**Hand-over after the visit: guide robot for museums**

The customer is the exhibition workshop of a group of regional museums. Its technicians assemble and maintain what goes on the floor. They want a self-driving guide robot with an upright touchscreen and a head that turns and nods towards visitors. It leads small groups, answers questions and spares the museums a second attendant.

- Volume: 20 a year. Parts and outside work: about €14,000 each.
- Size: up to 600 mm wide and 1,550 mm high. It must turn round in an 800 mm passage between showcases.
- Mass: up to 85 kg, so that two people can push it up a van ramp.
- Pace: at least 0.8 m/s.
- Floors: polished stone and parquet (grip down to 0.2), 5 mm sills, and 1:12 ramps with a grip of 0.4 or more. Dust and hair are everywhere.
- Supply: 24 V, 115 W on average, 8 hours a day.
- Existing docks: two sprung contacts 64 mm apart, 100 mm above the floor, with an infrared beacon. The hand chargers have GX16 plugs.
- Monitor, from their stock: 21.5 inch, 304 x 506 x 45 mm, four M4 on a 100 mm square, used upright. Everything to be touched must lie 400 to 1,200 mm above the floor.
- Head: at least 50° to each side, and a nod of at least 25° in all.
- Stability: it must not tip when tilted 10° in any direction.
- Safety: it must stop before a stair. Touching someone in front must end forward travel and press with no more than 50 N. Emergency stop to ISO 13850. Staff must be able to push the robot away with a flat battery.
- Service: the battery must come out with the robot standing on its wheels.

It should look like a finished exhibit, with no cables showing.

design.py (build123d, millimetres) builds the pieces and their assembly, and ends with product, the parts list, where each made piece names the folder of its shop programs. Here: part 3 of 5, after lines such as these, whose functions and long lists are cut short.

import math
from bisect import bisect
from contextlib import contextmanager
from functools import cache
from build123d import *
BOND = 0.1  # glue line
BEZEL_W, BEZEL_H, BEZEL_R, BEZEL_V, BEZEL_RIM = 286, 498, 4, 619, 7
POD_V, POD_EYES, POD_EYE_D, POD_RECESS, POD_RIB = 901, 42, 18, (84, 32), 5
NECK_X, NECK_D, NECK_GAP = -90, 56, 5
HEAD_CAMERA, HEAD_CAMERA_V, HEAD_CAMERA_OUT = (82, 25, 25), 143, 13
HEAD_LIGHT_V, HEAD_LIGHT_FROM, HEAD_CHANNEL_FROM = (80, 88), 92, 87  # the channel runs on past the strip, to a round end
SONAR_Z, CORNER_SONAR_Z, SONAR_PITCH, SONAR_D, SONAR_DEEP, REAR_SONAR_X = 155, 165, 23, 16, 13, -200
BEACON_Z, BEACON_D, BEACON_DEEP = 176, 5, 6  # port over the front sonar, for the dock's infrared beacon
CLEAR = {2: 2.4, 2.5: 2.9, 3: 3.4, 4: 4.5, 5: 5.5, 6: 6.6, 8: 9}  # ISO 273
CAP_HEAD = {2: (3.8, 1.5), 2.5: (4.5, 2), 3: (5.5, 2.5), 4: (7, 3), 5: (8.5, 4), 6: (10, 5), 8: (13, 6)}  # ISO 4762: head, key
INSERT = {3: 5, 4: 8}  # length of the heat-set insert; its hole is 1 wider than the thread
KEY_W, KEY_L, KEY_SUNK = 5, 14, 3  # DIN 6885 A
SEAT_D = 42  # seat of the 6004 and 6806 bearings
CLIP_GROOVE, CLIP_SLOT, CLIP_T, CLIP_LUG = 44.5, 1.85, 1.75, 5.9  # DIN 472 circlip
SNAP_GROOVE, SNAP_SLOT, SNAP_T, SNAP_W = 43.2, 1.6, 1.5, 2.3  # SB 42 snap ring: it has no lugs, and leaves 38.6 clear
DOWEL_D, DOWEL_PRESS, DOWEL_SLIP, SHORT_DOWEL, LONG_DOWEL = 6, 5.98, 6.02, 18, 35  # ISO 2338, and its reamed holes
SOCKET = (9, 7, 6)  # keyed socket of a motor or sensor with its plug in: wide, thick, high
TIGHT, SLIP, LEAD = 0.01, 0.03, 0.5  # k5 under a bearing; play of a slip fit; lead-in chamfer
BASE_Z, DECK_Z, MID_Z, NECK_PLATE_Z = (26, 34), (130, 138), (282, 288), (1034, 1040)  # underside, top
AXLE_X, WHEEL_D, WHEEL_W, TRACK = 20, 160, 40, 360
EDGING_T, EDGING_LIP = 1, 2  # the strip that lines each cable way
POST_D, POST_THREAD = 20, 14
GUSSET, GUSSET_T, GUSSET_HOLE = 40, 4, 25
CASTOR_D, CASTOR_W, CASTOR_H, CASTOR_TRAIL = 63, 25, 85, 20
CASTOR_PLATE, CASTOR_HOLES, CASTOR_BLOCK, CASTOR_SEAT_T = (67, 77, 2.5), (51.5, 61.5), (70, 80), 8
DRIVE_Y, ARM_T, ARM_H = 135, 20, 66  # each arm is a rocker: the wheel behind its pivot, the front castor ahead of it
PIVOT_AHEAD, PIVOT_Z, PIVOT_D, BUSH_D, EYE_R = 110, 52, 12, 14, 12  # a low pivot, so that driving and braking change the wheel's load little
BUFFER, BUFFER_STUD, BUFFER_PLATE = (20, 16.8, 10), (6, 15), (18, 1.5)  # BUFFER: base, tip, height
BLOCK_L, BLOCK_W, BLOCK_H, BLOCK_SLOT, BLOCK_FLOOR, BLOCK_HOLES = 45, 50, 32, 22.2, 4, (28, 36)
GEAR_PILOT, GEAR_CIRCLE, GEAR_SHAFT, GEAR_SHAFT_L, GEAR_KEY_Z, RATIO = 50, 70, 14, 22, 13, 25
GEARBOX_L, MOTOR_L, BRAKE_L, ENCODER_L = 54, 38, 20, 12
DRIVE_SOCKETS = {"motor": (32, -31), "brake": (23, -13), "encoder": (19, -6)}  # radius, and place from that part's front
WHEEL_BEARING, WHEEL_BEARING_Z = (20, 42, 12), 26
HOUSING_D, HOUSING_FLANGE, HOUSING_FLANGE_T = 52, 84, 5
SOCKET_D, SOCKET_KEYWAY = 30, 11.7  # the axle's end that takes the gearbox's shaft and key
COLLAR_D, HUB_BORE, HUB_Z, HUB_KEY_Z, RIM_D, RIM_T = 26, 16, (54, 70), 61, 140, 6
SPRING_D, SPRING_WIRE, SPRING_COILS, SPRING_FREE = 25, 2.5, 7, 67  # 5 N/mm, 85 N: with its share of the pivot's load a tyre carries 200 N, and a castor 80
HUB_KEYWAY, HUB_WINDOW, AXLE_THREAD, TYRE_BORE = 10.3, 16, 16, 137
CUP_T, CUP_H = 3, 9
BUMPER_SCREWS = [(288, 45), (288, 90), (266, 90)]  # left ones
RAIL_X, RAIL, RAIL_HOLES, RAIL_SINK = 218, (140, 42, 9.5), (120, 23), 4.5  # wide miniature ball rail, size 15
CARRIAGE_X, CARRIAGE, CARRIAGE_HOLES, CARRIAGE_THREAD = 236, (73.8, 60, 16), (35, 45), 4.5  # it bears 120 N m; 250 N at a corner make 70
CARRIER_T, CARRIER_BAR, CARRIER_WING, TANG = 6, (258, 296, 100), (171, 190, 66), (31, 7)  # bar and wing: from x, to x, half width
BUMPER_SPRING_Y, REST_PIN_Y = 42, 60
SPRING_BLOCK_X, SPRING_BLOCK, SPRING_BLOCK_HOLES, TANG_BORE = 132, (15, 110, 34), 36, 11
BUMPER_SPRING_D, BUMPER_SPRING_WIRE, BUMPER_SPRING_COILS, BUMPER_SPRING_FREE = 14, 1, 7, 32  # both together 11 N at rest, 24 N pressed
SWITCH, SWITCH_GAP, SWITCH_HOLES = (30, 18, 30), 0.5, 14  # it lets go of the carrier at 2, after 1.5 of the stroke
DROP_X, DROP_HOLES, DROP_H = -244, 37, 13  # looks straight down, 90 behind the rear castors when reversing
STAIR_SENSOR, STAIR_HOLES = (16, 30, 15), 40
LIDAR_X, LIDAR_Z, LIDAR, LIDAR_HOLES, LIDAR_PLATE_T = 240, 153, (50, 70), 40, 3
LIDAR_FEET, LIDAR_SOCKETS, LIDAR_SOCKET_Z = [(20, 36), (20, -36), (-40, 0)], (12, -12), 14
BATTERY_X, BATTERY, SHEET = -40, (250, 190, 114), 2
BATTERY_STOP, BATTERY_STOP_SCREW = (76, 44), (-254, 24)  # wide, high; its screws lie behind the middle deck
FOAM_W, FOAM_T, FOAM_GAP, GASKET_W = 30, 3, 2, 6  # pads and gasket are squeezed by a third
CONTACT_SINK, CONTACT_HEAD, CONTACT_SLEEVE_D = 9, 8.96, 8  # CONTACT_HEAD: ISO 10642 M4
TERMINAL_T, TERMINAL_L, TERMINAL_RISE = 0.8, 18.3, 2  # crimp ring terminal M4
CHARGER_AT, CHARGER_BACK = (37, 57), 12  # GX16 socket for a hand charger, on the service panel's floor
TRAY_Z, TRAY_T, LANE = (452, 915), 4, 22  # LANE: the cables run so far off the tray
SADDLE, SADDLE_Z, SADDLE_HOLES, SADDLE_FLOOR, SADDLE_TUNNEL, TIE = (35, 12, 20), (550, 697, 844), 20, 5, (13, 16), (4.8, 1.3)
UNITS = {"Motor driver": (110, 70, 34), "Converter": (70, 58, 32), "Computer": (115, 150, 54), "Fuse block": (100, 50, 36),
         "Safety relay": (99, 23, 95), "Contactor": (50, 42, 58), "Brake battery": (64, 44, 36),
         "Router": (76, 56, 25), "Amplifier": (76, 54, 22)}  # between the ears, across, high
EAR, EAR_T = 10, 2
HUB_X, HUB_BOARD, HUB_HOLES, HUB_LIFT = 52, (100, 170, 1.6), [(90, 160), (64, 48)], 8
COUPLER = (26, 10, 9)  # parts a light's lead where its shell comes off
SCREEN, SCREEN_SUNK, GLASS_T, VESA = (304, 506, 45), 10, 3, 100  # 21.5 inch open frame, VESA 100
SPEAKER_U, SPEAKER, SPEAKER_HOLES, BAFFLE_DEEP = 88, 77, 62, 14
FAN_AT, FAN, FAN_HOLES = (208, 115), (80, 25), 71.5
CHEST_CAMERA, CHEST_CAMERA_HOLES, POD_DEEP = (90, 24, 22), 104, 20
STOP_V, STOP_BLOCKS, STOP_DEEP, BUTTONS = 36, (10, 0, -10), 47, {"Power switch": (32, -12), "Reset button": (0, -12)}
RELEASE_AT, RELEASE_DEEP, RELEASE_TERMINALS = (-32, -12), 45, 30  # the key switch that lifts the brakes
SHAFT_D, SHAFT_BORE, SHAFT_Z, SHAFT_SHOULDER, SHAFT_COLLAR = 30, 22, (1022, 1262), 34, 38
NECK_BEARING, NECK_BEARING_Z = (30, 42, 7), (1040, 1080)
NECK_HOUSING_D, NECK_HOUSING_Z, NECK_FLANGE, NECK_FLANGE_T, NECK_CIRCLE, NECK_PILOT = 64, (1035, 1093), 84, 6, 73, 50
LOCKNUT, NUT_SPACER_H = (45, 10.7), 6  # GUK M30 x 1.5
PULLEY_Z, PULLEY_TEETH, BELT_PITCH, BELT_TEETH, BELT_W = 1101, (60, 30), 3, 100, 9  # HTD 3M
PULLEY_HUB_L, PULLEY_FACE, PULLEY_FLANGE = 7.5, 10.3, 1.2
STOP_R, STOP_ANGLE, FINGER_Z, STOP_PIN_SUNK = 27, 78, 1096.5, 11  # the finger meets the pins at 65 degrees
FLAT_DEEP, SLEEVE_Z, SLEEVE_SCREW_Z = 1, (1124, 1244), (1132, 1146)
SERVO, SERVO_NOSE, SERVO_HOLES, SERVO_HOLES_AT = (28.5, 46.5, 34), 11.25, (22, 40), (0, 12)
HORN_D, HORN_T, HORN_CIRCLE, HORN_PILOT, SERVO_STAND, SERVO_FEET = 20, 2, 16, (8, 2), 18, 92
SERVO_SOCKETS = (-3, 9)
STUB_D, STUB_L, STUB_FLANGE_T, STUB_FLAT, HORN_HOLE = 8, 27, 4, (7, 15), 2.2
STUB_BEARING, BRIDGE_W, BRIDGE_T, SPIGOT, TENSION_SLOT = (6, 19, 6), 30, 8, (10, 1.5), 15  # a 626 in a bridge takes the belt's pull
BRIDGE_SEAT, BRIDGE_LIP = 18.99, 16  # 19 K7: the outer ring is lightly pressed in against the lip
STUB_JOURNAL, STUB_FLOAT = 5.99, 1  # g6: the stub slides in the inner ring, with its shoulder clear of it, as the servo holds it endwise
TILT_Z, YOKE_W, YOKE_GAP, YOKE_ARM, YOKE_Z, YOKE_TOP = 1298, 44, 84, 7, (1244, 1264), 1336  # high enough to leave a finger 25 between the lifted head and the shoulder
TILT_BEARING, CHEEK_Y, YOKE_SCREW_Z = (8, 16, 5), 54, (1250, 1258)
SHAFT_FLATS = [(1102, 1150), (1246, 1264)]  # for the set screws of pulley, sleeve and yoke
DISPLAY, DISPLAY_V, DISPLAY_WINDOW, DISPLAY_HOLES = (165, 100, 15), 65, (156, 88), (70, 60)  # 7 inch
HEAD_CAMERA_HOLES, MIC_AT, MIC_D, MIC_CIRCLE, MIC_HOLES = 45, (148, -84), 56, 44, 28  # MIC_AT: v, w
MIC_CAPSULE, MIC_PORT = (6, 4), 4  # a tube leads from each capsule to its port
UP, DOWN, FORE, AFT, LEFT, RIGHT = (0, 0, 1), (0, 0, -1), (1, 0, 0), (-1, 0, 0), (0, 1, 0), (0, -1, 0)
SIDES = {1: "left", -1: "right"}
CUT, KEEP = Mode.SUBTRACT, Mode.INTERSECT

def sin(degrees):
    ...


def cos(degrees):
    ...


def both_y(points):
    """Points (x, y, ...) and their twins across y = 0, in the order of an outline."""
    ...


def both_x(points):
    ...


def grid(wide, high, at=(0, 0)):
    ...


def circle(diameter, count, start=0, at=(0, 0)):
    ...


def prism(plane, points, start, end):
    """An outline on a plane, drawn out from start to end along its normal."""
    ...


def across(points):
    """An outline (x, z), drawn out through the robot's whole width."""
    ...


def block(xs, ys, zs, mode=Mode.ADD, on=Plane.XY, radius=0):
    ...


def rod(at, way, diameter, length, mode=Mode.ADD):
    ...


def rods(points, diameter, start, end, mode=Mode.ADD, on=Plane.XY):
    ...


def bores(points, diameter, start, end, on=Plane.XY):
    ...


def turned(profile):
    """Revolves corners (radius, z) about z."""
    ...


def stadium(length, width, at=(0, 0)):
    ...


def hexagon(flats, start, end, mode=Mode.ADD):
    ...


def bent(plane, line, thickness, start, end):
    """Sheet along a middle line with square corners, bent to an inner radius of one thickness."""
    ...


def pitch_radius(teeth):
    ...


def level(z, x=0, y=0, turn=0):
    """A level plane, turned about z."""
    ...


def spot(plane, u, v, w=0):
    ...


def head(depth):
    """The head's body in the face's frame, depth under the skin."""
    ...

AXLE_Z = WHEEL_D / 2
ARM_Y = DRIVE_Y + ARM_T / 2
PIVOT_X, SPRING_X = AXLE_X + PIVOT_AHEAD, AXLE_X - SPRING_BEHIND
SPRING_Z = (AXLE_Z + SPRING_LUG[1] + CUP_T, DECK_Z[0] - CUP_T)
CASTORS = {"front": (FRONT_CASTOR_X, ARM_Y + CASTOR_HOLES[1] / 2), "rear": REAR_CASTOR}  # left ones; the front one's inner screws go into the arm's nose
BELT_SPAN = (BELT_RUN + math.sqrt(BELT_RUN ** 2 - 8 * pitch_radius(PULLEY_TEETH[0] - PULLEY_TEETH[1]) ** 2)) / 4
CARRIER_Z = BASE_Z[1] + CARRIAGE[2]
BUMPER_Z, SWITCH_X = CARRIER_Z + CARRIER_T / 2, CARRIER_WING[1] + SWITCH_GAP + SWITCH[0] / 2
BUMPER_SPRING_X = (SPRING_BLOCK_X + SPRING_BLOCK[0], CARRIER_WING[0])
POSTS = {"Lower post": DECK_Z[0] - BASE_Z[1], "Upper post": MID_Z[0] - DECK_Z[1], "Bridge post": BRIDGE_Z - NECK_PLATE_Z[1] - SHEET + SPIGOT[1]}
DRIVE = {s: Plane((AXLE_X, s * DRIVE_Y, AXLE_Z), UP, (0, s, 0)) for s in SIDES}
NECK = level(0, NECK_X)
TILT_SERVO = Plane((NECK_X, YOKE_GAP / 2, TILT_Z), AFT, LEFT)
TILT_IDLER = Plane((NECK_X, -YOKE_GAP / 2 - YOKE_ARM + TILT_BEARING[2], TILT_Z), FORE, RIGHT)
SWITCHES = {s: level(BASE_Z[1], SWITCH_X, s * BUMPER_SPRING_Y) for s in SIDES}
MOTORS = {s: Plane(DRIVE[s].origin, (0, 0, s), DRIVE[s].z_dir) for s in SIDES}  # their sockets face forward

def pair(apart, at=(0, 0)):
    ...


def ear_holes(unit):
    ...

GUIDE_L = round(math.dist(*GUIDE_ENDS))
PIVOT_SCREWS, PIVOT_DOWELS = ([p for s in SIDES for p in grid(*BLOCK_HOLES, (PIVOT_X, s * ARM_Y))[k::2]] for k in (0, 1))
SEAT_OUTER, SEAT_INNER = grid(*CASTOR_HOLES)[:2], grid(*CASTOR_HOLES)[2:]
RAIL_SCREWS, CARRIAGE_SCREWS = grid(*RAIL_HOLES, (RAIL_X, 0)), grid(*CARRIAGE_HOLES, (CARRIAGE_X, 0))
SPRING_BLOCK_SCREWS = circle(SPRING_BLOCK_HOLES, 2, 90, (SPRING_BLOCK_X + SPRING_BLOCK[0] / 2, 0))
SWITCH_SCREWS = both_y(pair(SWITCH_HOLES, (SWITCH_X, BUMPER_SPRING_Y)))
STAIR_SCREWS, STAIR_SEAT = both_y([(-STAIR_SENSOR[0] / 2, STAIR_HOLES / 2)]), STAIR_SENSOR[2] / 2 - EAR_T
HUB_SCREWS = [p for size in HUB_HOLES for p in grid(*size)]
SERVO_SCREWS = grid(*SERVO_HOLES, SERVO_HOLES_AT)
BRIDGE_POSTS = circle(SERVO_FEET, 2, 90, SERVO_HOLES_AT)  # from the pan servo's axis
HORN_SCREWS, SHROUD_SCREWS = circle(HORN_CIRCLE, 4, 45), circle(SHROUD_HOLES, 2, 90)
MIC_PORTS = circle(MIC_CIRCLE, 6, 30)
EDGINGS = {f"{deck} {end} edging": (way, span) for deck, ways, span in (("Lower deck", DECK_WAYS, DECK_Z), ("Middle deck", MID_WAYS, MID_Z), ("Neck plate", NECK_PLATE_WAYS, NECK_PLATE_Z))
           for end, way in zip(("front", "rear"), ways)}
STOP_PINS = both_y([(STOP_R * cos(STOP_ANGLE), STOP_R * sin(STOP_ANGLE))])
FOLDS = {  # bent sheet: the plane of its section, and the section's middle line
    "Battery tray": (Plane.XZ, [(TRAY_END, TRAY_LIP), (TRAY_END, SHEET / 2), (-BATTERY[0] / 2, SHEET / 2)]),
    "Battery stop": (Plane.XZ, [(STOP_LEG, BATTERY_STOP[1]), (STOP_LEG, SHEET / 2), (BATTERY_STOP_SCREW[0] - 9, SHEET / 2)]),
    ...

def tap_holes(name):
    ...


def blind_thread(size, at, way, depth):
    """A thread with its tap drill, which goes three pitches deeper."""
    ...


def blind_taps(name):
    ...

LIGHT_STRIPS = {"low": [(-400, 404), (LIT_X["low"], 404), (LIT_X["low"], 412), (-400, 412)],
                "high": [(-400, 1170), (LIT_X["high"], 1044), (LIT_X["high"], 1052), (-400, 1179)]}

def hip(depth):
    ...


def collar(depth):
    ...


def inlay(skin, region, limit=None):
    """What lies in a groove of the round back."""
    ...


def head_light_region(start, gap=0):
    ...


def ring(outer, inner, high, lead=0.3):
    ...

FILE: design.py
def make_bearing_housing():
    seat, pilot, barrel, flange = SEAT_D / 2, (GEAR_PILOT - SLIP) / 2, HOUSING_D / 2, HOUSING_FLANGE / 2
    start, clip, lip = ARM_T - 4, WHEEL_BEARING_Z, WHEEL_BEARING_Z + 2 * WHEEL_BEARING[2]
    with BuildPart() as housing:
        turned([(seat + LEAD, start), (pilot - LEAD, start), (pilot, start + LEAD), (pilot, ARM_T), (flange, ARM_T), (flange, ARM_T + HOUSING_FLANGE_T),
                (barrel, ARM_T + HOUSING_FLANGE_T), (barrel, lip + 2), (barrel - LEAD, lip + 2.5), (seat - 3, lip + 2.5), (seat - 3, lip), (seat, lip),
                (seat, clip), (CLIP_GROOVE / 2, clip), (CLIP_GROOVE / 2, clip - CLIP_SLOT), (seat, clip - CLIP_SLOT), (seat, start + LEAD)])
        bores(circle(GEAR_CIRCLE, 4, 45), CLEAR[5], start, lip)
    return housing.part

def key_seat(diameter, z):
    """A keyway on the +x side of a shaft along z."""
    add(prism(Plane((diameter / 2 - KEY_SUNK, 0, z), UP, FORE), stadium(KEY_L, KEY_W), 0, 10), mode=CUT)


def make_axle():
    socket, collar_r, journal, stub = GEAR_SHAFT / 2, COLLAR_D / 2, (WHEEL_BEARING[0] + TIGHT) / 2, (HUB_BORE - SLIP) / 2
    start, floor, step, end = 4, GEAR_SHAFT_L + 1, WHEEL_BEARING_Z + 2 * WHEEL_BEARING[2] - LEAD, HUB_Z[1] - LEAD
    with BuildPart() as axle:
        turned([(0, floor), (socket, floor), (socket, start + LEAD), (socket + LEAD, start), (SOCKET_D / 2 - LEAD, start), (SOCKET_D / 2, start + LEAD),
                (SOCKET_D / 2, floor), (collar_r, floor + 2), (collar_r, WHEEL_BEARING_Z), (journal, WHEEL_BEARING_Z), (journal, step - LEAD), (journal - LEAD, step),
                (stub, step), (stub, end - LEAD), (stub - LEAD, end), (0, end)])
        add(prism(Plane.XY, stadium(SOCKET_KEYWAY, KEY_W, (SOCKET_KEYWAY / 2, 0)), start, floor - 1), mode=CUT)
        key_seat(HUB_BORE, HUB_KEY_Z)
        blind_thread(6, (0, 0, end), DOWN, AXLE_THREAD)
    return axle.part


def make_axle_spacer():
    return ring(COLLAR_D, HUB_BORE + 0.2, HUB_Z[0] - WHEEL_BEARING_Z - 2 * WHEEL_BEARING[2])


def make_wheel_hub():
    inner, outer, bore, rim = TRACK / 2 - DRIVE_Y - WHEEL_W / 2, TRACK / 2 - DRIVE_Y + WHEEL_W / 2, HUB_BORE / 2, RIM_D / 2
    with BuildPart() as hub:
        turned([(bore + LEAD, HUB_Z[0]), (rim - RIM_T - 3, HUB_Z[0]), (rim - RIM_T, HUB_Z[0] - 3), (rim - RIM_T, inner), (rim - 1, inner), (rim, inner + 1), (rim, outer - 1), (rim - 1, outer),
                (20, outer), (20, HUB_Z[1] - 1), (19, HUB_Z[1]), (bore, HUB_Z[1]), (bore, HUB_Z[0] + LEAD)])
        block((0, HUB_KEYWAY), (-KEY_W / 2, KEY_W / 2), HUB_Z, CUT)
        bores(circle(GEAR_CIRCLE, 4, 45), HUB_WINDOW, *HUB_Z)  # a key reaches the housing's screws through these
    return hub.part


def make_spring_cup():
    spigot = SPRING_D / 2 - SPRING_WIRE - 0.3
    with BuildPart() as cup:
        turned([(CLEAR[5] / 2, 0), (SPRING_D / 2 + 0.5, 0), (SPRING_D / 2 + 0.5, CUP_T), (spigot, CUP_T), (spigot, CUP_H - 1), (spigot - 1, CUP_H), (CLEAR[5] / 2, CUP_H)])
    return cup.part


def make_wheel_spring():  # the room that the coils take
    return ring(SPRING_D, SPRING_D - 2 * SPRING_WIRE, SPRING_Z[1] - SPRING_Z[0], 0)


def make_bumper_spring():  # the room that the coils take
    return ring(BUMPER_SPRING_D, BUMPER_SPRING_D - 2 * BUMPER_SPRING_WIRE, BUMPER_SPRING_X[1] - BUMPER_SPRING_X[0], 0)


# ================================================================ Neck

def make_neck_housing():
    seat, pilot, barrel, flange, (low, top), plate_z = SEAT_D / 2, NECK_PILOT / 2, NECK_HOUSING_D / 2, NECK_FLANGE / 2, NECK_HOUSING_Z, NECK_PLATE_Z[1]
    clip = NECK_BEARING_Z[1] + NECK_BEARING[2]
    with BuildPart() as housing:
        turned([(seat - 1.5, low), (pilot - LEAD, low), (pilot, low + LEAD), (pilot, plate_z), (flange, plate_z), (flange, plate_z + NECK_FLANGE_T), (barrel, plate_z + NECK_FLANGE_T),
                (barrel, top - LEAD), (barrel - LEAD, top), (seat + LEAD, top), (seat, top - LEAD), (seat, clip + SNAP_SLOT), (SNAP_GROOVE / 2, clip + SNAP_SLOT),
                (SNAP_GROOVE / 2, clip), (seat, clip), (seat, NECK_BEARING_Z[0]), (seat - 1.5, NECK_BEARING_Z[0])])
        bores(circle(NECK_CIRCLE, 4, 45), CLEAR[4], low, top)
        bores(STOP_PINS, DOWEL_PRESS, top - STOP_PIN_SUNK, top)
    return housing.part


def make_neck_shaft():
    (low, top), bore, journal, upper, collar_r = SHAFT_Z, SHAFT_BORE / 2, (SHAFT_D + TIGHT) / 2, (SHAFT_D - SLIP) / 2, SHAFT_COLLAR / 2
    relief, shoulder_z, r = NECK_BEARING_Z[0] - 1, NECK_BEARING_Z[1] + NECK_BEARING[2], SHAFT_D / 2
    with BuildPart() as shaft:  # M30 x 1.5 at the foot, for the locknut
        turned([(bore + LEAD, low), (r - 1, low), (r, low + 1), (r, relief - 3), (r - 1.2, relief - 3), (r - 1.2, relief), (journal, relief), (journal, shoulder_z),
                (SHAFT_SHOULDER / 2, shoulder_z), (SHAFT_SHOULDER / 2, shoulder_z + 3), (collar_r, shoulder_z + 3), (collar_r, PULLEY_Z), (upper, PULLEY_Z),
                (upper, top - LEAD), (upper - LEAD, top), (bore + LEAD, top), (bore, top - LEAD), (bore, low + LEAD)])
        for span in SHAFT_FLATS:
            block((-r - 1, FLAT_DEEP - r), (-r, r), span, CUT)
        rod((0, 0, FINGER_Z), FORE, DOWEL_PRESS, SHAFT_COLLAR, CUT)
    return shaft.part


def make_inner_spacer():
    return ring(SHAFT_SHOULDER, SHAFT_D + 0.2, NECK_BEARING_Z[1] - NECK_BEARING_Z[0] - NECK_BEARING[2])


def make_outer_spacer():
    return ring(SEAT_D - 0.2, SEAT_D - 3.5, NECK_BEARING_Z[1] - NECK_BEARING_Z[0] - NECK_BEARING[2])


def make_nut_spacer():
    return ring(SHAFT_SHOULDER, SHAFT_D + 0.2, NUT_SPACER_H)


def make_neck_sleeve():
    with BuildPart() as sleeve:
        rods([(0, 0)], NECK_D, *SLEEVE_Z)
        bores([(0, 0)], SHAFT_D + 0.1, *SLEEVE_Z)
        chamfer(sleeve.edges().filter_by(GeomType.CIRCLE), LEAD)
        tap_holes("Neck sleeve")
    return sleeve.part


def make_servo_bracket():
    half = SERVO[0] / 2 + 2
    with BuildPart() as bracket:
        bent(*FOLDS["Servo bracket"], SHEET, -half, half)
        bores(SERVO_SCREWS, CLEAR[2.5], 0, SERVO_STAND)
        bores(BRIDGE_POSTS, SPIGOT[0] + 0.2, 0, SHEET)
    return bracket.part


def make_bridge_post():
    r, spigot, high = POST_D / 2, SPIGOT[0] / 2, POSTS["Bridge post"]
    with BuildPart() as bar:
        turned([(0, 0), (spigot - 0.3, 0), (spigot, 0.3), (spigot, SPIGOT[1]), (r, SPIGOT[1]), (r, high - LEAD), (r - LEAD, high), (0, high)])
        blind_thread(6, (0, 0, 0), UP, POST_THREAD)
        blind_thread(6, (0, 0, high), DOWN, POST_THREAD)
    return bar.part


def make_pulley_bridge():
    with BuildPart() as bridge:
        add(prism(Plane.XY, [(*p, POST_D / 2) for p in grid(BRIDGE_W, SERVO_FEET + POST_D, SERVO_HOLES_AT)], 0, BRIDGE_T))
        bores([(0, 0)], BRIDGE_LIP, 0, BRIDGE_T)
        bores([(0, 0)], BRIDGE_SEAT, 0, STUB_BEARING[2])
        chamfer(bridge.faces().sort_by(Axis.Z)[0].inner_wires()[0].edges(), LEAD)
        bores(BRIDGE_POSTS, CLEAR[6], 0, BRIDGE_T)
    return bridge.part


def make_pulley_stub():
    r, flange, journal, end = (STUB_D - SLIP) / 2, HORN_D / 2 + 0.5, STUB_JOURNAL / 2, STUB_L + STUB_BEARING[2] + 2 * STUB_FLOAT + LEAD
    recess, deep = (HORN_PILOT[0] + SLIP) / 2, HORN_PILOT[1] + 0.5
    with BuildPart() as stub:
        turned([(0, deep), (recess, deep), (recess, 0.3), (recess + 0.3, 0), (flange, 0), (flange, STUB_FLANGE_T), (r + 1.5, STUB_FLANGE_T), (r + 1.5, STUB_FLAT[0]),
                (r, STUB_FLAT[0]), (r, STUB_L), (journal, STUB_L), (journal, end - LEAD), (journal - LEAD, end), (0, end)])
        block((STUB_D / 2 - FLAT_DEEP, STUB_D), (-r, r), STUB_FLAT, CUT)
        bores(HORN_SCREWS, CLEAR[2], 0, STUB_FLANGE_T)
    return stub.part


def make_yoke():
    inner, outer, (foot, floor) = YOKE_GAP / 2, YOKE_GAP / 2 + YOKE_ARM, YOKE_Z
    servo, idler = (Plane(NECK.location.inverse() * p.location) for p in (TILT_SERVO, TILT_IDLER))
    with BuildPart() as yoke:
        add(prism(Plane.YZ, both_x([(outer, foot), (outer, YOKE_TOP), (inner, YOKE_TOP), (inner, floor, 9)]), -YOKE_W / 2, YOKE_W / 2))
        bores([(0, 0)], SHAFT_D, foot, SHAFT_Z[1])
        bores([(0, 0)], TILT_BEARING[1] - TIGHT, 0, YOKE_ARM, idler)
        rims = yoke.edges().filter_by(lambda e: e.is_closed)
        chamfer([rims.sort_by(Axis.Z)[0], rims.sort_by(Axis.Y)[0]], LEAD)
        bores([(0, 0)], SHAFT_BORE, foot, floor)  # the lip round it rests on the shaft's end
        bores([(0, 0)], TILT_BEARING[1] - 2, -YOKE_ARM, 0, idler)
        bores([(0, 0)], HORN_D + 1, 0, YOKE_ARM, servo)
        bores(SERVO_SCREWS, CLEAR[2.5], 0, YOKE_ARM, servo)
        tap_holes("Yoke")
        blind_taps("Yoke")
    return yoke.part


def make_horn_spacer():
    high = CHEEK_Y - YOKE_GAP / 2 - HORN_T
    with BuildPart() as spacer:
        rod((0, 0, 0), UP, HORN_D, high)
        chamfer(spacer.edges().filter_by(GeomType.CIRCLE), 0.3)
        bores(HORN_SCREWS, HORN_HOLE, 0, high)
        bores([(0, 0)], HORN_PILOT[0] + 0.1, 0, high)
    return spacer.part


def make_tilt_pin():
    r, wide, end = (TILT_BEARING[0] + TIGHT / 2) / 2, TILT_BEARING[2], CHEEK_Y + TILT_IDLER.origin.Y
    with BuildPart() as pin:  # tapped M4 through
        turned([(2, 0), (r - 0.3, 0), (r, 0.3), (r, wide), (5, wide), (5, end - 0.3), (4.7, end), (2, end)])
    return pin.part


def make_hub_board():
    with BuildPart() as board:
        with BuildSketch():
            Rectangle(*HUB_BOARD[:2])
        extrude(amount=HUB_BOARD[2])
        bores(HUB_SCREWS, 3.2, 0, HUB_BOARD[2])
    return board.part


# ================================================================ Bought parts

def shank(size, length):
    return [(size / 2, 0.12 * size - length), (0.38 * size, -length), (0, -length)]


def keyed_socket(at, way, along=FORE):
    """A socket with its plug in, which the rib on one side keys and latches."""
    wide, thick, high = SOCKET
    add(prism(Plane(at, along, way), both_x([(wide / 2, -thick / 2), (wide / 2, thick / 2), (1.5, thick / 2), (1.5, thick / 2 + 1)]), -1, high))


def make_cap_screw(size, length):  # ISO 4762
    head_d, key = CAP_HEAD[size]
    with BuildPart() as screw:
        turned([(0, size), (head_d / 2 - 0.08 * size, size), (head_d / 2, 0.9 * size), (head_d / 2, 0), (size / 2, 0), *shank(size, length)])
        hexagon(key, 0.45 * size, size, CUT)
    return screw.part


def make_button_screw():  # ISO 7380 M4 x 12
    with BuildPart() as screw:
        turned([(0, 2.2), (2.4, 2.2, 1.5), (3.8, 0.5), (3.8, 0), (2, 0), *shank(4, 12)])
        hexagon(2.5, 0.9, 2.2, CUT)
    return screw.part


def make_contact_screw():  # ISO 10642 M4 x 25
    with BuildPart() as screw:
        turned([(0, 0), (CONTACT_HEAD / 2, 0), (2, 2 - CONTACT_HEAD / 2), *shank(4, 25)])
        hexagon(2.5, -1.8, 0, CUT)
    return screw.part


def make_tapping_screw():
    with BuildPart() as screw:
        turned([(0, 2.4), (1.8, 2.4), (2.75, 1.4), (2.75, 0), (1.45, 0), (1.45, -7.2), (0.3, -9.5), (0, -9.5)])
        for size in ((2.8, 0.6), (0.6, 2.8)):
            add(prism(Plane.XY, grid(*size), 1.1, 2.4), mode=CUT)
    return screw.part


def make_set_screw(length):  # ISO 4026 M4
    with BuildPart() as screw:
        turned([(0, 0), (2, 0), *shank(4, length)])
        hexagon(2, -2.5, 0, CUT)
    return screw.part


def make_ring_terminal():
    with BuildPart() as terminal:
        rod((0, 0, 0), UP, 8.5, TERMINAL_T)
        block((0, 9), (-1.5, 1.5), (0, TERMINAL_T))
        rod((TERMINAL_L, 0, TERMINAL_RISE), AFT, 4.9, 10.5)
        rod((0, 0, 0), UP, 4.3, TERMINAL_T, CUT)
    return terminal.part


def make_insert(size):
    with BuildPart() as insert:
        rod((0, 0, 0), DOWN, size + 1, INSERT[size])
        rod((0, 0, 0), DOWN, size, INSERT[size], CUT)
    return insert.part


def make_slot_nut():
    with BuildPart() as nut:
        add(prism(Plane.YZ, both_x([(3.9, 1.2), (3.9, 0), (7.5, 0), (7.5, -2.2), (4.5, -5.5)]), -10, 10))
        add(Pos(6.5, 0, -5) * Solid.make_sphere(1.75))  # the sprung ball holds it where it is left
        bores([(0, 0)], 6, -6, 2)
    return nut.part


def make_gusset():
    with BuildPart() as gusset:
        add(prism(Plane.XZ, [(0, 0), (GUSSET, 0), (GUSSET, GUSSET_T), (GUSSET_T, GUSSET), (0, GUSSET)], -14, 14))
        block((GUSSET_T, GUSSET), (-11, 11), (GUSSET_T, GUSSET), CUT)
        rod((GUSSET_HOLE, 0, 0), UP, CLEAR[6], GUSSET_T, CUT)
        rod((0, 0, GUSSET_HOLE), FORE, CLEAR[6], GUSSET_T, CUT)
    return gusset.part


def make_key():
    with BuildPart() as key:
        add(prism(Plane.XY, stadium(KEY_L, KEY_W), 0, KEY_W))
    return key.part


def make_dowel(length):
    with BuildPart() as pin:
        rod((0, 0, 0), UP, DOWEL_D, length)
        chamfer(pin.edges().filter_by(GeomType.CIRCLE), 0.6)
    return pin.part


def make_circlip():
    outer = CLIP_GROOVE / 2
    with BuildPart() as clip:
        with BuildSketch():
            Circle(outer)
            with Locations((0, -0.8)):
                Circle(outer - 3.3, mode=CUT)
            with Locations((0, -outer)):
                Rectangle(17, 20)  # lugs
                Rectangle(7, 20, mode=CUT)
            Circle(outer, mode=KEEP)
            Circle(outer - CLIP_LUG, mode=CUT)
            with Locations(*pair(12, (0, -18))):
                Circle(1.25, mode=CUT)
        extrude(amount=CLIP_T)
    return clip.part


def make_snap_ring():
    with BuildPart() as clip:
        with BuildSketch():
            Circle(SNAP_GROOVE / 2)
            Circle(SNAP_GROOVE / 2 - SNAP_W, mode=CUT)
            with Locations((0, -SEAT_D / 2)):
                Rectangle(7, 10, mode=CUT)
        extrude(amount=SNAP_T)
    return clip.part


def rail_section(gap=0):
    half, high = RAIL[1] / 2 + gap, RAIL[2] + gap
    return both_x([(half, 0), (half, 5), (half - 1.2, 6.2), (half, 7.4), (half, high)])


def make_rail():  # only the holes that are used are drawn
    with BuildPart() as rail:
        add(prism(Plane.YZ, rail_section(), -RAIL[0] / 2, RAIL[0] / 2))
        bores(grid(*RAIL_HOLES), CLEAR[4], 0, RAIL[2])
        bores(grid(*RAIL_HOLES), 8, RAIL[2] - RAIL_SINK, RAIL[2])
    return rail.part


def make_carriage():
    long, wide, high = CARRIAGE
    with BuildPart() as carriage:
        add(prism(Plane.XY, grid(long, wide - 1), 3.4, high - 0.5))  # end caps
        add(prism(Plane.XY, grid(57, wide), 3.4, high))
        add(prism(Plane.YZ, rail_section(0.05), -long, long), mode=CUT)
        bores(grid(*CARRIAGE_HOLES), 4, high - CARRIAGE_THREAD, high)
    return carriage.part


def make_e_clip():
    with BuildPart() as clip:
        with BuildSketch():
            Circle(9.25)
            Circle(4.5, mode=CUT)
            with Locations((6, 0)):
                Rectangle(12, 7.6, mode=CUT)
        extrude(amount=1.1)
    return clip.part


def make_locknut():
    with BuildPart() as nut:
        with BuildSketch():
            Circle(LOCKNUT[0] / 2)
            Circle(SHAFT_D / 2, mode=CUT)
            with PolarLocations(LOCKNUT[0] / 2, 4):
                Rectangle(4, 5, mode=CUT)
        extrude(amount=LOCKNUT[1])
    return nut.part


def make_bush():
    with BuildPart() as bush:
        turned([(PIVOT_D / 2 + 0.01, 1), (10, 1), (10, 0), (BUSH_D / 2 + 0.015, 0), (BUSH_D / 2 + 0.015, -8), (PIVOT_D / 2 + 0.01, -8)])
    return bush.part


def make_buffer():
    base, tip, high = BUFFER
    with BuildPart() as buffer:
        turned([(0, 0), (base / 2, 0), (tip / 2, -high, 1.2), (0, -high)])
        rod((0, 0, 0), DOWN, *BUFFER_PLATE, CUT)
    return buffer.part


def make_buffer_stud():
    with BuildPart() as stud:
        rod((0, 0, 0), UP, *BUFFER_STUD)
        chamfer(stud.edges().group_by(Axis.Z)[-1], 0.6)
        rod((0, 0, 0), DOWN, *BUFFER_PLATE)
    return stud.part


def make_inner_ring(bore, outside, wide):
    return ring(bore + 0.32 * (outside - bore), bore, wide, 0.2)


def make_outer_ring(bore, outside, wide):
    return ring(outside, bore + 0.32 * (outside - bore) + 0.1, wide)


def make_castor_plate():
    with BuildPart() as top:
        add(prism(Plane.XY, [(*p, 6) for p in grid(*CASTOR_PLATE[:2])], -CASTOR_PLATE[2], 0))
        turned([(0, -2), (18, -2), (23, -6.8), (5, -6.8), (5, -14.2), (8, -14.2), (6, -16.5), (0, -16.5)])  # ball race and king pin
        bores(grid(*CASTOR_HOLES), CLEAR[6], -CASTOR_PLATE[2], 0)
    return top.part


def make_castor_fork():
    axle = (-CASTOR_TRAIL, CASTOR_D / 2 - CASTOR_H)
    with BuildPart() as fork:
        add(prism(Plane.XZ, [(22, -11), (22, -20), (axle[0] + 7, axle[1] - 10, 8), (axle[0] - 11, axle[1] - 10, 8), (-22, -11)], -18.5, 18.5))
        block((-50, 50), (-16, 16), (-CASTOR_H, -14), CUT)
        turned([(0, -7), (23, -7), (25, -11.5), (0, -11.5)])
        bores([(0, 0)], 10.2, -15, 0)
        rods([axle], 8, -20, 20, on=Plane.XZ)
        for side in SIDES:
            rods([axle], 13, side * 18.5, side * 22, on=Plane.XZ)
    return fork.part


def make_castor_wheel():
    half = CASTOR_W / 2
    with BuildPart() as wheel:
        turned(both_y([(4.1, 15.8), (9, 15.8), (9, 5), (CASTOR_D / 2 - 12, 5), (CASTOR_D / 2 - 10, half), (CASTOR_D / 2, half, 5)]))
    return wheel.part


def make_tyre():
    with BuildPart() as tyre:
        turned(both_y([(TYRE_BORE / 2, WHEEL_W / 2), (WHEEL_D / 2, WHEEL_W / 2, 5)]))  # its bore is drawn unstretched
    return tyre.part


def make_gearbox():
    with BuildPart() as case:
        add(prism(Plane.XY, [(*p, 6) for p in grid(60, 60)], -10, 0))
        rod((0, 0, 0), DOWN, 59, GEARBOX_L)
        rod((0, 0, 0), UP, GEAR_PILOT - SLIP, 3)
        bores([(0, 0)], 44.2, 4 - GEARBOX_L, -6)
        bores([(0, 0)], GEAR_SHAFT + 0.1, -GEARBOX_L, 3)
        bores(circle(GEAR_CIRCLE, 4, 45), 5, -10, 0)
    return case.part


def make_gearbox_output():
    with BuildPart() as carrier:
        rods([(0, 0)], 44, 4.1 - GEARBOX_L, -6.1)
        rods([(0, 0)], GEAR_SHAFT - SLIP, -7, GEAR_SHAFT_L)
        bores([(0, 0)], 8.4, -GEARBOX_L, 16 - GEARBOX_L)
        key_seat(GEAR_SHAFT, GEAR_KEY_Z)
    return carrier.part


def make_motor_stator():
    with BuildPart() as stator:
        turned([(4.05, 0), (32, 0, 1), (32, -MOTOR_L, 2), (4.05, -MOTOR_L), (4.05, 5 - MOTOR_L), (17.5, 5 - MOTOR_L), (17.5, -5), (4.05, -5)])
        keyed_socket((0, *DRIVE_SOCKETS["motor"]), LEFT)
    return stator.part


def make_motor_rotor():
    with BuildPart() as rotor:
        rods([(0, 0)], 34, 5.1 - MOTOR_L, -5.1)
        rods([(0, 0)], 8, 4 - MOTOR_L - BRAKE_L - ENCODER_L, 15)
    return rotor.part


def make_brake():
    with BuildPart() as brake:
        turned([(4.3, 0), (23, 0), (23, -3), (19, -3), (19, -6), (23, -6), (23, -BRAKE_L, 1), (4.3, -BRAKE_L)])
        keyed_socket((0, *DRIVE_SOCKETS["brake"]), LEFT)
    return brake.part


def make_encoder():
    with BuildPart() as encoder:
        turned([(4.3, 0), (19, 0), (19, -ENCODER_L, 2), (0, -ENCODER_L), (0, 3 - ENCODER_L), (4.3, 3 - ENCODER_L)])
        keyed_socket((0, *DRIVE_SOCKETS["encoder"]), LEFT, AFT)
    return encoder.part


def make_servo_case():
    wide, long, high = SERVO
    with BuildPart() as case:
        block((-wide / 2, wide / 2), (-SERVO_NOSE, long - SERVO_NOSE), (-high, 0), radius=2.5)
        bores([(0, 0)], 8.1, -8, 0)
        bores([(0, 0)], HORN_D + 0.4, -3.1, 0)
        bores(SERVO_SCREWS, 2.5, -5, 0)
        bores(SERVO_SCREWS, 2.5, -high, 5 - high)
        for v in SERVO_SOCKETS:
            keyed_socket((wide / 2, v, -high / 2), FORE, LEFT)
    return case.part


def make_servo_horn():
    with BuildPart() as horn:
        rods([(0, 0)], HORN_D, -3, HORN_T)
        rods([(0, 0)], HORN_PILOT[0], -7.9, HORN_T + HORN_PILOT[1])
        bores(HORN_SCREWS, 2, -3, HORN_T)
    return horn.part


def make_pulley(teeth, bore, hub):
    tip, start = pitch_radius(teeth) - 0.38, PULLEY_HUB_L + PULLEY_FLANGE
    with BuildPart() as pulley:
        with BuildSketch(Plane.XY.offset(start)):
            Circle(tip)
            with PolarLocations(tip, teeth):
                Rectangle(2.56, 2, mode=CUT)
        extrude(amount=PULLEY_FACE)
        for z in (PULLEY_HUB_L, start + PULLEY_FACE):
            rod((0, 0, z), UP, 2 * tip + 4, PULLEY_FLANGE)
        rod((0, 0, 0), UP, hub, PULLEY_HUB_L)
        rod((0, 0, 0), UP, bore, 30, CUT)
        rod((0, 0, PULLEY_HUB_L / 2), FORE, 4, hub, CUT)
    return pulley.part


def make_belt():  # its teeth aren't drawn
    large, small = (pitch_radius(teeth) for teeth in PULLEY_TEETH)
    slant = math.degrees(math.asin((large - small) / BELT_SPAN))
    with BuildPart() as belt:
        for out, mode in ((0.8, Mode.ADD), (-0.38, CUT)):
            a, b = ((x + (r + out) * sin(slant), (r + out) * cos(slant)) for x, r in ((0, large), (BELT_SPAN, small)))
            with BuildSketch():
                with BuildLine():
                    Line(a, b)
                    ThreePointArc(b, (BELT_SPAN + small + out, 0), (b[0], -b[1]))
                    Line((b[0], -b[1]), (a[0], -a[1]))
                    ThreePointArc((a[0], -a[1]), (-large - out, 0), a)
                make_face()
            extrude(amount=BELT_W / 2, both=True, mode=mode)
    return belt.part


def make_unit(name):
    """A boxed unit with two ears, ribs, and a row of plain sockets."""
    length, width, high = UNITS[name]
    with BuildPart() as unit:
        add(prism(Plane.XY, [(*p, 2) for p in grid(length + 2 * EAR, width)], 0, EAR_T))
        add(prism(Plane.XY, grid(length, width), 0, high))
        if name == "Computer":
            add([prism(Plane.XY, grid(length, 5, (0, v)), high - 10, high) for v in range(-66, 67, 11)], mode=CUT)
            add([prism(Plane.XY, grid(12, width + 6, (u, 0)), 17, 27) for u in range(-48, 49, 16)])
        else:
            add([prism(Plane.XY, grid(8, 10, (10 * k, 0)), high, high + 6) for k in range(-((length - 10) // 20), (length - 10) // 20 + 1)])
            if width > 50:
                add([prism(Plane.XY, grid(length, 3, at), high - 5, high) for at in both_y([(0, v) for v in range(12, width // 2 - 3, 6)])], mode=CUT)
        bores(ear_holes(name), CLEAR[3], 0, EAR_T)
    return unit.part


def make_battery():
    with BuildPart() as pack:
        add(prism(Plane.XY, grid(*BATTERY[:2]), 0, BATTERY[2]))
        fillet(pack.edges(), 4)
        block((-BATTERY[0] / 2 - SOCKET[2], 0), (-34, 34), (60, 90))  # sockets for load, charging, switch and data
    return pack.part


def make_pad():
    with BuildPart() as pad:
        add(prism(Plane.XY, grid(BATTERY_STOP[0], FOAM_W), 0, FOAM_T))
    return pad.part


def make_screen_gasket():
    with BuildPart() as gasket:
        with BuildSketch():
            Rectangle(BEZEL_W + GASKET_W, BEZEL_H)
            offset(amount=-GASKET_W, mode=CUT)
        extrude(amount=FOAM_T)
    return gasket.part


def make_coupler():
    long, wide, high = COUPLER
    with BuildPart() as coupler:
        add(prism(Plane.XY, grid(long - 2 * SOCKET[2], wide + 8), 0, 1))
        add(prism(Plane.XY, grid(long - 2 * SOCKET[2], wide), 0, high))
        for way in (1, -1):
            keyed_socket((way * (long / 2 - SOCKET[2]), 0, high / 2), (way, 0, 0), (0, way, 0))
    return coupler.part


def make_charger_socket():
    with BuildPart() as shell:
        turned([(0, -CHARGER_BACK), (6, -CHARGER_BACK), (6, -7.5), (8, -7.5), (8, -2.5), (9.5, -2.5), (9.5, 0), (8, 0), (8, 11.5), (6.6, 11.5), (6.6, 2), (0, 2)])
        rods(pair(7.6), 2, 2, 9)
        rods([(0, 6.6)], 2, 2, 11.5)  # key
    return shell.part


def make_edging(way, span):
    """A channel strip round the edge of a cable way."""
    (long, wide, _), thick = way, span[1] - span[0]
    with BuildPart() as strip:
        add(prism(Plane.XY, stadium(long, wide), 0, thick))
        for z in (-EDGING_T, thick):
            add(prism(Plane.XY, stadium(long + 2 * EDGING_LIP, wide + 2 * EDGING_LIP), z, z + EDGING_T))
        add(prism(Plane.XY, stadium(long - 2 * EDGING_T, wide - 2 * EDGING_T), -EDGING_T, thick + EDGING_T), mode=CUT)
    return strip.part


def make_cable_tie():
    (wide, thick), half, over = TIE, SADDLE[0] / 2, 2 * LANE - SADDLE[2]
    with BuildPart() as tie:
        block((-half - thick, half + thick), (SADDLE_TUNNEL[1] - thick, over + thick), (-wide / 2, wide / 2), on=Plane.XZ, radius=thick)
        block((-4, 4), (over, over + 5.6), (-4, 4), on=Plane.XZ)
        block((-half, half), (SADDLE_TUNNEL[1], over), (-wide, wide), CUT, Plane.XZ)
    return tie.part


def make_lidar():
    side, high = LIDAR
    with BuildPart() as lidar:
        add(prism(Plane.XY, [(*p, 4) for p in grid(side, side)], 0, 35))
        turned([(0, 35), (23, 35), (21, 60), (22, 60), (22, high, 3), (0, high)])
        bores(grid(LIDAR_HOLES, LIDAR_HOLES), 3, 0, 7)
        for y in LIDAR_SOCKETS:
            keyed_socket((-side / 2, y, LIDAR_SOCKET_Z), AFT, RIGHT)
    return lidar.part


def make_sonar():
    with BuildPart() as sonar:
        add(prism(Plane.XY, grid(48, 22), -5, 0))
        rods(pair(SONAR_PITCH), SONAR_D, 0, SONAR_DEEP - 0.5)
        bores(pair(SONAR_PITCH), SONAR_D - 3, SONAR_DEEP - 2, SONAR_DEEP)
        keyed_socket((0, 0, -5), DOWN)
    return sonar.part


def make_beacon_receiver():
    with BuildPart() as receiver:
        add(prism(Plane.XY, grid(16, 10), -5, 0))
        rods([(0, 0)], BEACON_D, 0, BEACON_DEEP - 0.5)
        keyed_socket((0, 0, -5), DOWN)
    return receiver.part


def make_stair_sensor():
    deep, wide, high = STAIR_SENSOR
    with BuildPart() as sensor:
        add(prism(Plane.YZ, [(*p, 2) for p in grid(wide, high)], -deep, 0))
        add(prism(Plane.XY, stadium(8, STAIR_HOLES + 8, (-deep / 2, 0)), STAIR_SEAT, high / 2))
        bores(pair(14), 10, -1, 0, Plane.YZ)
        bores(STAIR_SCREWS, CLEAR[3], 0, high)
        keyed_socket((-deep, 0, 0), AFT, RIGHT)
    return sensor.part


def make_drop_sensor():
    with BuildPart() as sensor:
        add(prism(Plane.XY, stadium(DROP_HOLES + 8, 8), 0, 2))
        add(prism(Plane.XY, grid(29, 13), 0, DROP_H))
        keyed_socket((0, 0, DROP_H), UP)
        rods(pair(13), 8, -2, 0)
        bores(pair(DROP_HOLES), CLEAR[3], 0, 2)
    return sensor.part


def make_bumper_switch():
    with BuildPart() as switch:
        add(prism(Plane.XY, [(*p, 1) for p in grid(*SWITCH[:2])], 0, SWITCH[2]))
        bores(pair(SWITCH_HOLES), CLEAR[3], 0, SWITCH[2])
        keyed_socket((SWITCH[0] / 2, 0, SWITCH[2] - 6), FORE, LEFT)
    return switch.part


def make_fan():
    side, high = FAN
    with BuildPart() as fan:
        add(prism(Plane.XY, [(*p, 4) for p in grid(side, side)], 0, high))
        bores([(0, 0)], side - 4, 0, high)
        rods([(0, 0)], 30, 0, high - 3)
        add([prism(Plane.XY, grid(side - 2, 1.6, (0, v)), z, z + 2) for v in range(-32, 33, 8) for z in (0, high - 2)])  # finger guards
        with Locations((0, 0, 14)), PolarLocations(24, 7):
            Box(24, 20, 1.2, rotation=(45, 0, 0))
        bores(grid(FAN_HOLES, FAN_HOLES), CLEAR[4], 0, high)
    return fan.part


def make_screen():
    with BuildPart() as screen:
        add(prism(Plane.XY, grid(*SCREEN[:2]), -24, -GLASS_T))
        add(prism(Plane.XY, [(*p, 8) for p in grid(240, 400)], -SCREEN[2], -24))
        bores(grid(VESA, VESA), 4, -SCREEN[2], 10 - SCREEN[2])
    return screen.part


def make_screen_glass():
    with BuildPart() as glass:
        add(prism(Plane.XY, [(*p, 3) for p in grid(SCREEN[0] - 6, SCREEN[1] - 6)], -GLASS_T, -0.3))
    return glass.part


def make_speaker():
    with BuildPart() as speaker:
        add(prism(Plane.XY, [(*p, 8) for p in grid(SPEAKER, SPEAKER)], 0, 2))
        turned([(0, 2), (35, 2), (20, 18), (24, 18), (24, 32), (0, 32)])
        add(Solid.make_cone(32, 10, 12), mode=CUT)
        bores(grid(SPEAKER_HOLES, SPEAKER_HOLES), CLEAR[3], 0, 2)
    return speaker.part


def make_chest_camera():
    with BuildPart() as camera:
        add(prism(Plane.XY, stadium(*CHEST_CAMERA[:2]), -CHEST_CAMERA[2], 0))
        add(prism(Plane.XY, stadium(CHEST_CAMERA_HOLES + 10, 10), -3, 0))
        rods(pair(POD_EYES), POD_EYE_D, 0, POD_DEEP - 6)
        bores(pair(POD_EYES), POD_EYE_D - 5, POD_DEEP - 7, POD_DEEP)
        bores(pair(CHEST_CAMERA_HOLES), CLEAR[3], -3, 0)
        keyed_socket((0, 0, -CHEST_CAMERA[2]), DOWN)
    return camera.part


def make_head_camera():
    wide, high, deep = HEAD_CAMERA
    with BuildPart() as camera:
        add(prism(Plane.XY, stadium(wide, high), -deep, 0))
        fillet(camera.edges().group_by(Axis.Z)[-1], 1.5)
        add(prism(Plane.XY, stadium(wide - 7, high - 7), -1.5, 0), mode=CUT)
        bores(pair(HEAD_CAMERA_HOLES), 3, -deep, 7 - deep)
        keyed_socket((0, 0, -deep), DOWN)
    return camera.part


def make_camera_window():
    with BuildPart() as window:
        add(prism(Plane.XY, stadium(HEAD_CAMERA[0] - 7, HEAD_CAMERA[1] - 7), -1.5, 0))
        bores([(-13, 0), (12, 0), (28, 0)], 9, -0.5, 0)
    return window.part


def make_face_display():
    with BuildPart() as display:
        add(prism(Plane.XY, grid(*DISPLAY[:2]), -6, -0.5))
        add(prism(Plane.XY, grid(90, 76), -DISPLAY[2], -6))
        bores(grid(*DISPLAY_HOLES), 3, -DISPLAY[2], 8 - DISPLAY[2])
        keyed_socket((0, 0, -DISPLAY[2]), DOWN)
    return display.part


def make_microphone_array():
    with BuildPart() as array:
        rod((0, 0, 0), UP, MIC_D, 1.6)
        rods(MIC_PORTS, MIC_CAPSULE[0], -MIC_CAPSULE[1], 0)
        block((-5, 5), (-4, 4), (0, 5))
        bores(pair(MIC_HOLES), CLEAR[3], 0, 1.6)
    return array.part


def make_light_bar():
    with BuildPart() as bar:
        add(prism(Plane.XY, grid(GUIDE_L + 6, 16), -3, 0))
        keyed_socket((20 - GUIDE_L / 2, 0, -3), DOWN)
    return bar.part


def make_hip_light():
    return inlay(hip, across(LIGHT_STRIPS["low"]))

def make_collar_light():
    return inlay(collar, across(LIGHT_STRIPS["high"]))


def make_head_light():
    with BuildPart() as strip:
        add(head(0) & head_light_region(HEAD_LIGHT_FROM))
        add(head(1.5 - BOND), mode=CUT)
    return strip.part


def make_stop_button():
    with BuildPart() as button:
        turned([(0, 39), (20, 39, 9), (20, 20, 1.5), (9, 20), (9, 11), (14.75, 11, 1), (14.75, 0), (11, 0), (11, -13), (0, -13)])
    return button.part


def make_stop_contacts():
    with BuildPart() as contacts:
        add(prism(Plane.XY, grid(29.5, 29.5), -19, -13))
        for u in STOP_BLOCKS:
            add(prism(Plane.XY, grid(9.7, 38, (u, 0)), -STOP_DEEP, -19))
    return contacts.part


def make_release_switch():  # the staff carry its key
    with BuildPart() as switch:
        turned([(0, 10.5), (9.5, 10.5, 0.6), (9.5, 9), (13.5, 9), (15, 7.5), (15, 0), (11, 0), (11, -16), (0, -16)])
        block((-1.5, 1.5), (10.3, 12.7), (-1.6, 0))  # lug in the hole's notch
        add(prism(level(0, turn=45), grid(2, 8), 0, 11), mode=CUT)
    return switch.part


def make_release_contacts():
    with BuildPart() as contacts:
        add(prism(Plane.XY, grid(30, 34), -20, -16))
        add(prism(Plane.XY, grid(9.8, 40), -RELEASE_DEEP, -20))
    return contacts.part


def make_push_button():
    with BuildPart() as button:
        turned([(0, 3), (6, 3), (6, 2), (9, 2, 1), (9, 0), (8, 0), (8, -20), (6, -20), (6, -30), (0, -30)])
    return button.part


def make_nut(size, flats, high):
    with BuildPart() as nut:
        hexagon(flats, 0, high)
        rod((0, 0, 0), UP, size, high, CUT)
    return nut.part


# ================================================================ Places of the copies, in the order of assembly

PLACES, BODIES, JOINS, ORDER = {}, {"frame": []}, [], []
benches = [ORDER]


def at(plane, u=0, v=0, w=0, flip=False, turn=0):
    return plane.location * Pos(u, v, w) * Rot(0, 0, turn) * Rot(180 * flip, 0, 0)


def each(plane, points, w, flip=False):
    return [at(plane, *p[:2], w, flip) for p in points]


def new(piece, place, body="frame"):
    """Adds a copy, and gives its name."""
    PLACES.setdefault(piece, []).append(place)
    name = f"{piece}-{len(PLACES[piece])}"
    BODIES.setdefault(body, []).append(name)
    return name


def put(names, way=None, travel=40, **more):
    benches[-1].append({"put": names} | ({"from": list(way), "travel": travel} if way is not None else {}) | more)
    return names


def fit(piece, places, way=None, travel=40, body="frame"):
    """Adds copies as one step. They come along their own z, unless another way is given."""
    many = isinstance(places, list)
    first = places[0] if many else places
    names = put([new(piece, place, body) for place in (places if many else [places])], Plane(first).z_dir if way is None else way, travel)
    return names if many else names[0]


def join(names, other, how):
    JOINS.extend([name, other, how] for name in ([names] if isinstance(names, str) else names))


def inserts(size, places, host, body="frame"):
    for place in places:
        join(fit(f"Insert M{size}", place, travel=INSERT[size] + 2, body=body), host, "press")  # melted in with a hot tip, and held by its knurl


@contextmanager
def aside(group, way=None, travel=60, **more):
    """What is fitted inside is built on the bench, and then comes in as one."""
    benches.append([])
    yield
    steps = benches.pop()
    benches[-1].append({"group": group, "steps": steps})
    put(["@" + group], way, travel, **more)


def bearing(kind, place, way, travel, inner_body, outer_body):
    return put([new(f"{kind} inner ring", place, inner_body), new(f"{kind} outer ring", place, outer_body)], way, travel)


def fit_deck(name, z):
    deck = fit(name, Pos(0, 0, z))
    for piece, (way, _) in EDGINGS.items():
        if piece.startswith(name):
            join(fit(piece, Pos(*way[2], z), travel=20), deck, "snap")
    return deck


def fit_drive(side):
    name, axis = SIDES[side], DRIVE[side]
    arm, wheel, out, middle = f"{name} arm", f"{name} wheel", axis.z_dir, side * ARM_Y

    def key_at(diameter, z):
        return Plane(spot(axis, diameter / 2 - KEY_SUNK, 0, z), out, UP).location

    pivot, motor = Plane((PIVOT_X, middle, PIVOT_Z), DOWN, out), MOTORS[side]
    with aside(f"{name} drive", UP, 100):
        swing_arm = fit("Swing arm", Plane((AXLE_X, middle, AXLE_Z), FORE, RIGHT).location, body=arm)
        for way in (1, -1):
            join(fit("Pivot bush", at(pivot, w=way * ARM_T / 2, flip=way < 0), body=arm), swing_arm, "press")
        with aside(f"{name} hub unit", out):
            housing = fit("Bearing housing", at(axis), body=arm)
            rings = [bearing("Wheel bearing", at(axis, w=WHEEL_BEARING_Z + k * WHEEL_BEARING[2]), -out, 50, wheel, arm)[0] for k in (1, 0)]
            join(fit("Circlip", at(axis, w=WHEEL_BEARING_Z - CLIP_T), -out, body=arm), housing, "snap")
            axle = fit("Axle", at(axis), -out, 80, wheel)
            join(rings, axle, "press")
        with aside(f"{name} gearmotor", -out):
            put([new("Gearbox", at(axis), arm), new("Gearbox output", at(axis), wheel), new("Motor stator", at(motor, w=-GEARBOX_L), arm),
                 new("Motor rotor", at(axis, w=-GEARBOX_L), f"{name} rotor"), new("Brake", at(motor, w=-GEARBOX_L - MOTOR_L), arm),
                 new("Encoder", at(motor, w=-GEARBOX_L - MOTOR_L - BRAKE_L), arm)])
            fit("Key", key_at(GEAR_SHAFT, GEAR_KEY_Z), body=wheel)
        fit("Screw M5x35", each(axis, circle(GEAR_CIRCLE, 4, 45), ARM_T + HOUSING_FLANGE_T), body=arm)
        fit("Axle spacer", at(axis, w=WHEEL_BEARING_Z + 2 * WHEEL_BEARING[2]), body=wheel)
        fit("Key", key_at(HUB_BORE, HUB_KEY_Z), travel=6, body=wheel)
        with aside(f"{name} tyred wheel", out):
            hub = fit("Wheel hub", at(axis), body=wheel)
            tyre = fit("Tyre", at(axis, w=TRACK / 2 - DRIVE_Y), travel=50, body=wheel)
            for how in ("press", "glue"):
                join(tyre, hub, how)
        fit("Axle washer", at(axis, w=HUB_Z[1]), body=wheel)
        join(fit("Screw M6x16", at(axis, w=HUB_Z[1] + 2), body=wheel), axle, "glue")  # thread locker
        fit("Spring cup", Pos(SPRING_X, middle, SPRING_Z[0] - CUP_T), body=arm)
        fit("Screw M5x20", Pos(SPRING_X, middle, SPRING_Z[0] - CUP_T + CUP_H), body=arm)
        fit("Pivot block", Pos(PIVOT_X, middle, BASE_Z[1]), FORE)
        pin = fit("Pivot pin", at(pivot, w=-BLOCK_W / 2), -out, 60)
        join(fit("E-clip", at(pivot, w=BLOCK_W / 2 + 0.22), UP, 20), pin, "snap")
        seat = level(CASTOR_H, *CASTOR_PLACES[f"front {name}"], 180 * (side < 0))
        fit("Castor seat", at(seat), DOWN, body=arm)
        fit_castor(f"front {name}")
        for screw, holes in (("Screw M6x20", SEAT_INNER), ("Screw M6x10", SEAT_OUTER)):
            fit(screw, each(seat, holes, -CASTOR_PLATE[2], True), travel=60, body=arm)
    fit("Screw M6x20", each(Plane.XY, [p for p in PIVOT_SCREWS if side * p[1] > 0], BASE_Z[0], True))


def fit_castor(name):
    x, y = CASTOR_PLACES[name]
    put([new("Castor plate", Pos(x, y, CASTOR_H), CASTOR_BODIES[name]), new("Castor fork", Pos(x, y, CASTOR_H), f"{name} fork"),
         new("Castor wheel", Pos(x - CASTOR_TRAIL, y, CASTOR_D / 2) * Rot(90, 0, 0), f"{name} castor")], DOWN)


CASTOR_PLACES = {f"{end} {name}": (x, side * y) for end, (x, y) in CASTORS.items() for side, name in SIDES.items()}
CASTOR_BODIES = {f"{end} {name}": f"{name} arm" if end == "front" else "frame" for end in CASTORS for name in SIDES.values()}


def fit_bumper():
    floor, top = Plane.XY, BASE_Z[1]
    put([new("Bumper rail", Pos(RAIL_X, 0, top)), new("Bumper carriage", Pos(CARRIAGE_X, 0, top), "bumper")], UP)
    fit("Screw M4x12", each(floor, RAIL_SCREWS, top + RAIL[2] - RAIL_SINK))
    with aside("bumper", UP):
        bumper = fit("Bumper", Location(), body="bumper")
        inserts(4, each(floor, both_y(BUMPER_SCREWS), CARRIER_Z + CARRIER_T, True), bumper, "bumper")
        for name in ("front", *SIDES.values()):
            fit_sonar(name, bumper, "bumper")
        fit_receiver("front", bumper, "bumper")
        fit("Bumper carrier", Pos(0, 0, CARRIER_Z), DOWN, body="bumper")
        fit("Screw M4x12", each(floor, both_y(BUMPER_SCREWS), CARRIER_Z, True), body="bumper")
    fit("Screw M4x10", each(floor, CARRIAGE_SCREWS, CARRIER_Z + CARRIER_T), body="bumper")
    fit("Bumper spring", each(Plane.YZ, pair(2 * BUMPER_SPRING_Y, (0, BUMPER_Z)), BUMPER_SPRING_X[0]), AFT)
    fit("Spring block", Pos(SPRING_BLOCK_X, 0, top), AFT)
    fit("Screw M5x40", each(floor, SPRING_BLOCK_SCREWS, top + SPRING_BLOCK[2]), travel=45)
    fit("Bumper switch", [at(plane) for plane in SWITCHES.values()])
    fit("Screw M3x35", each(floor, SWITCH_SCREWS, top + SWITCH[2]))
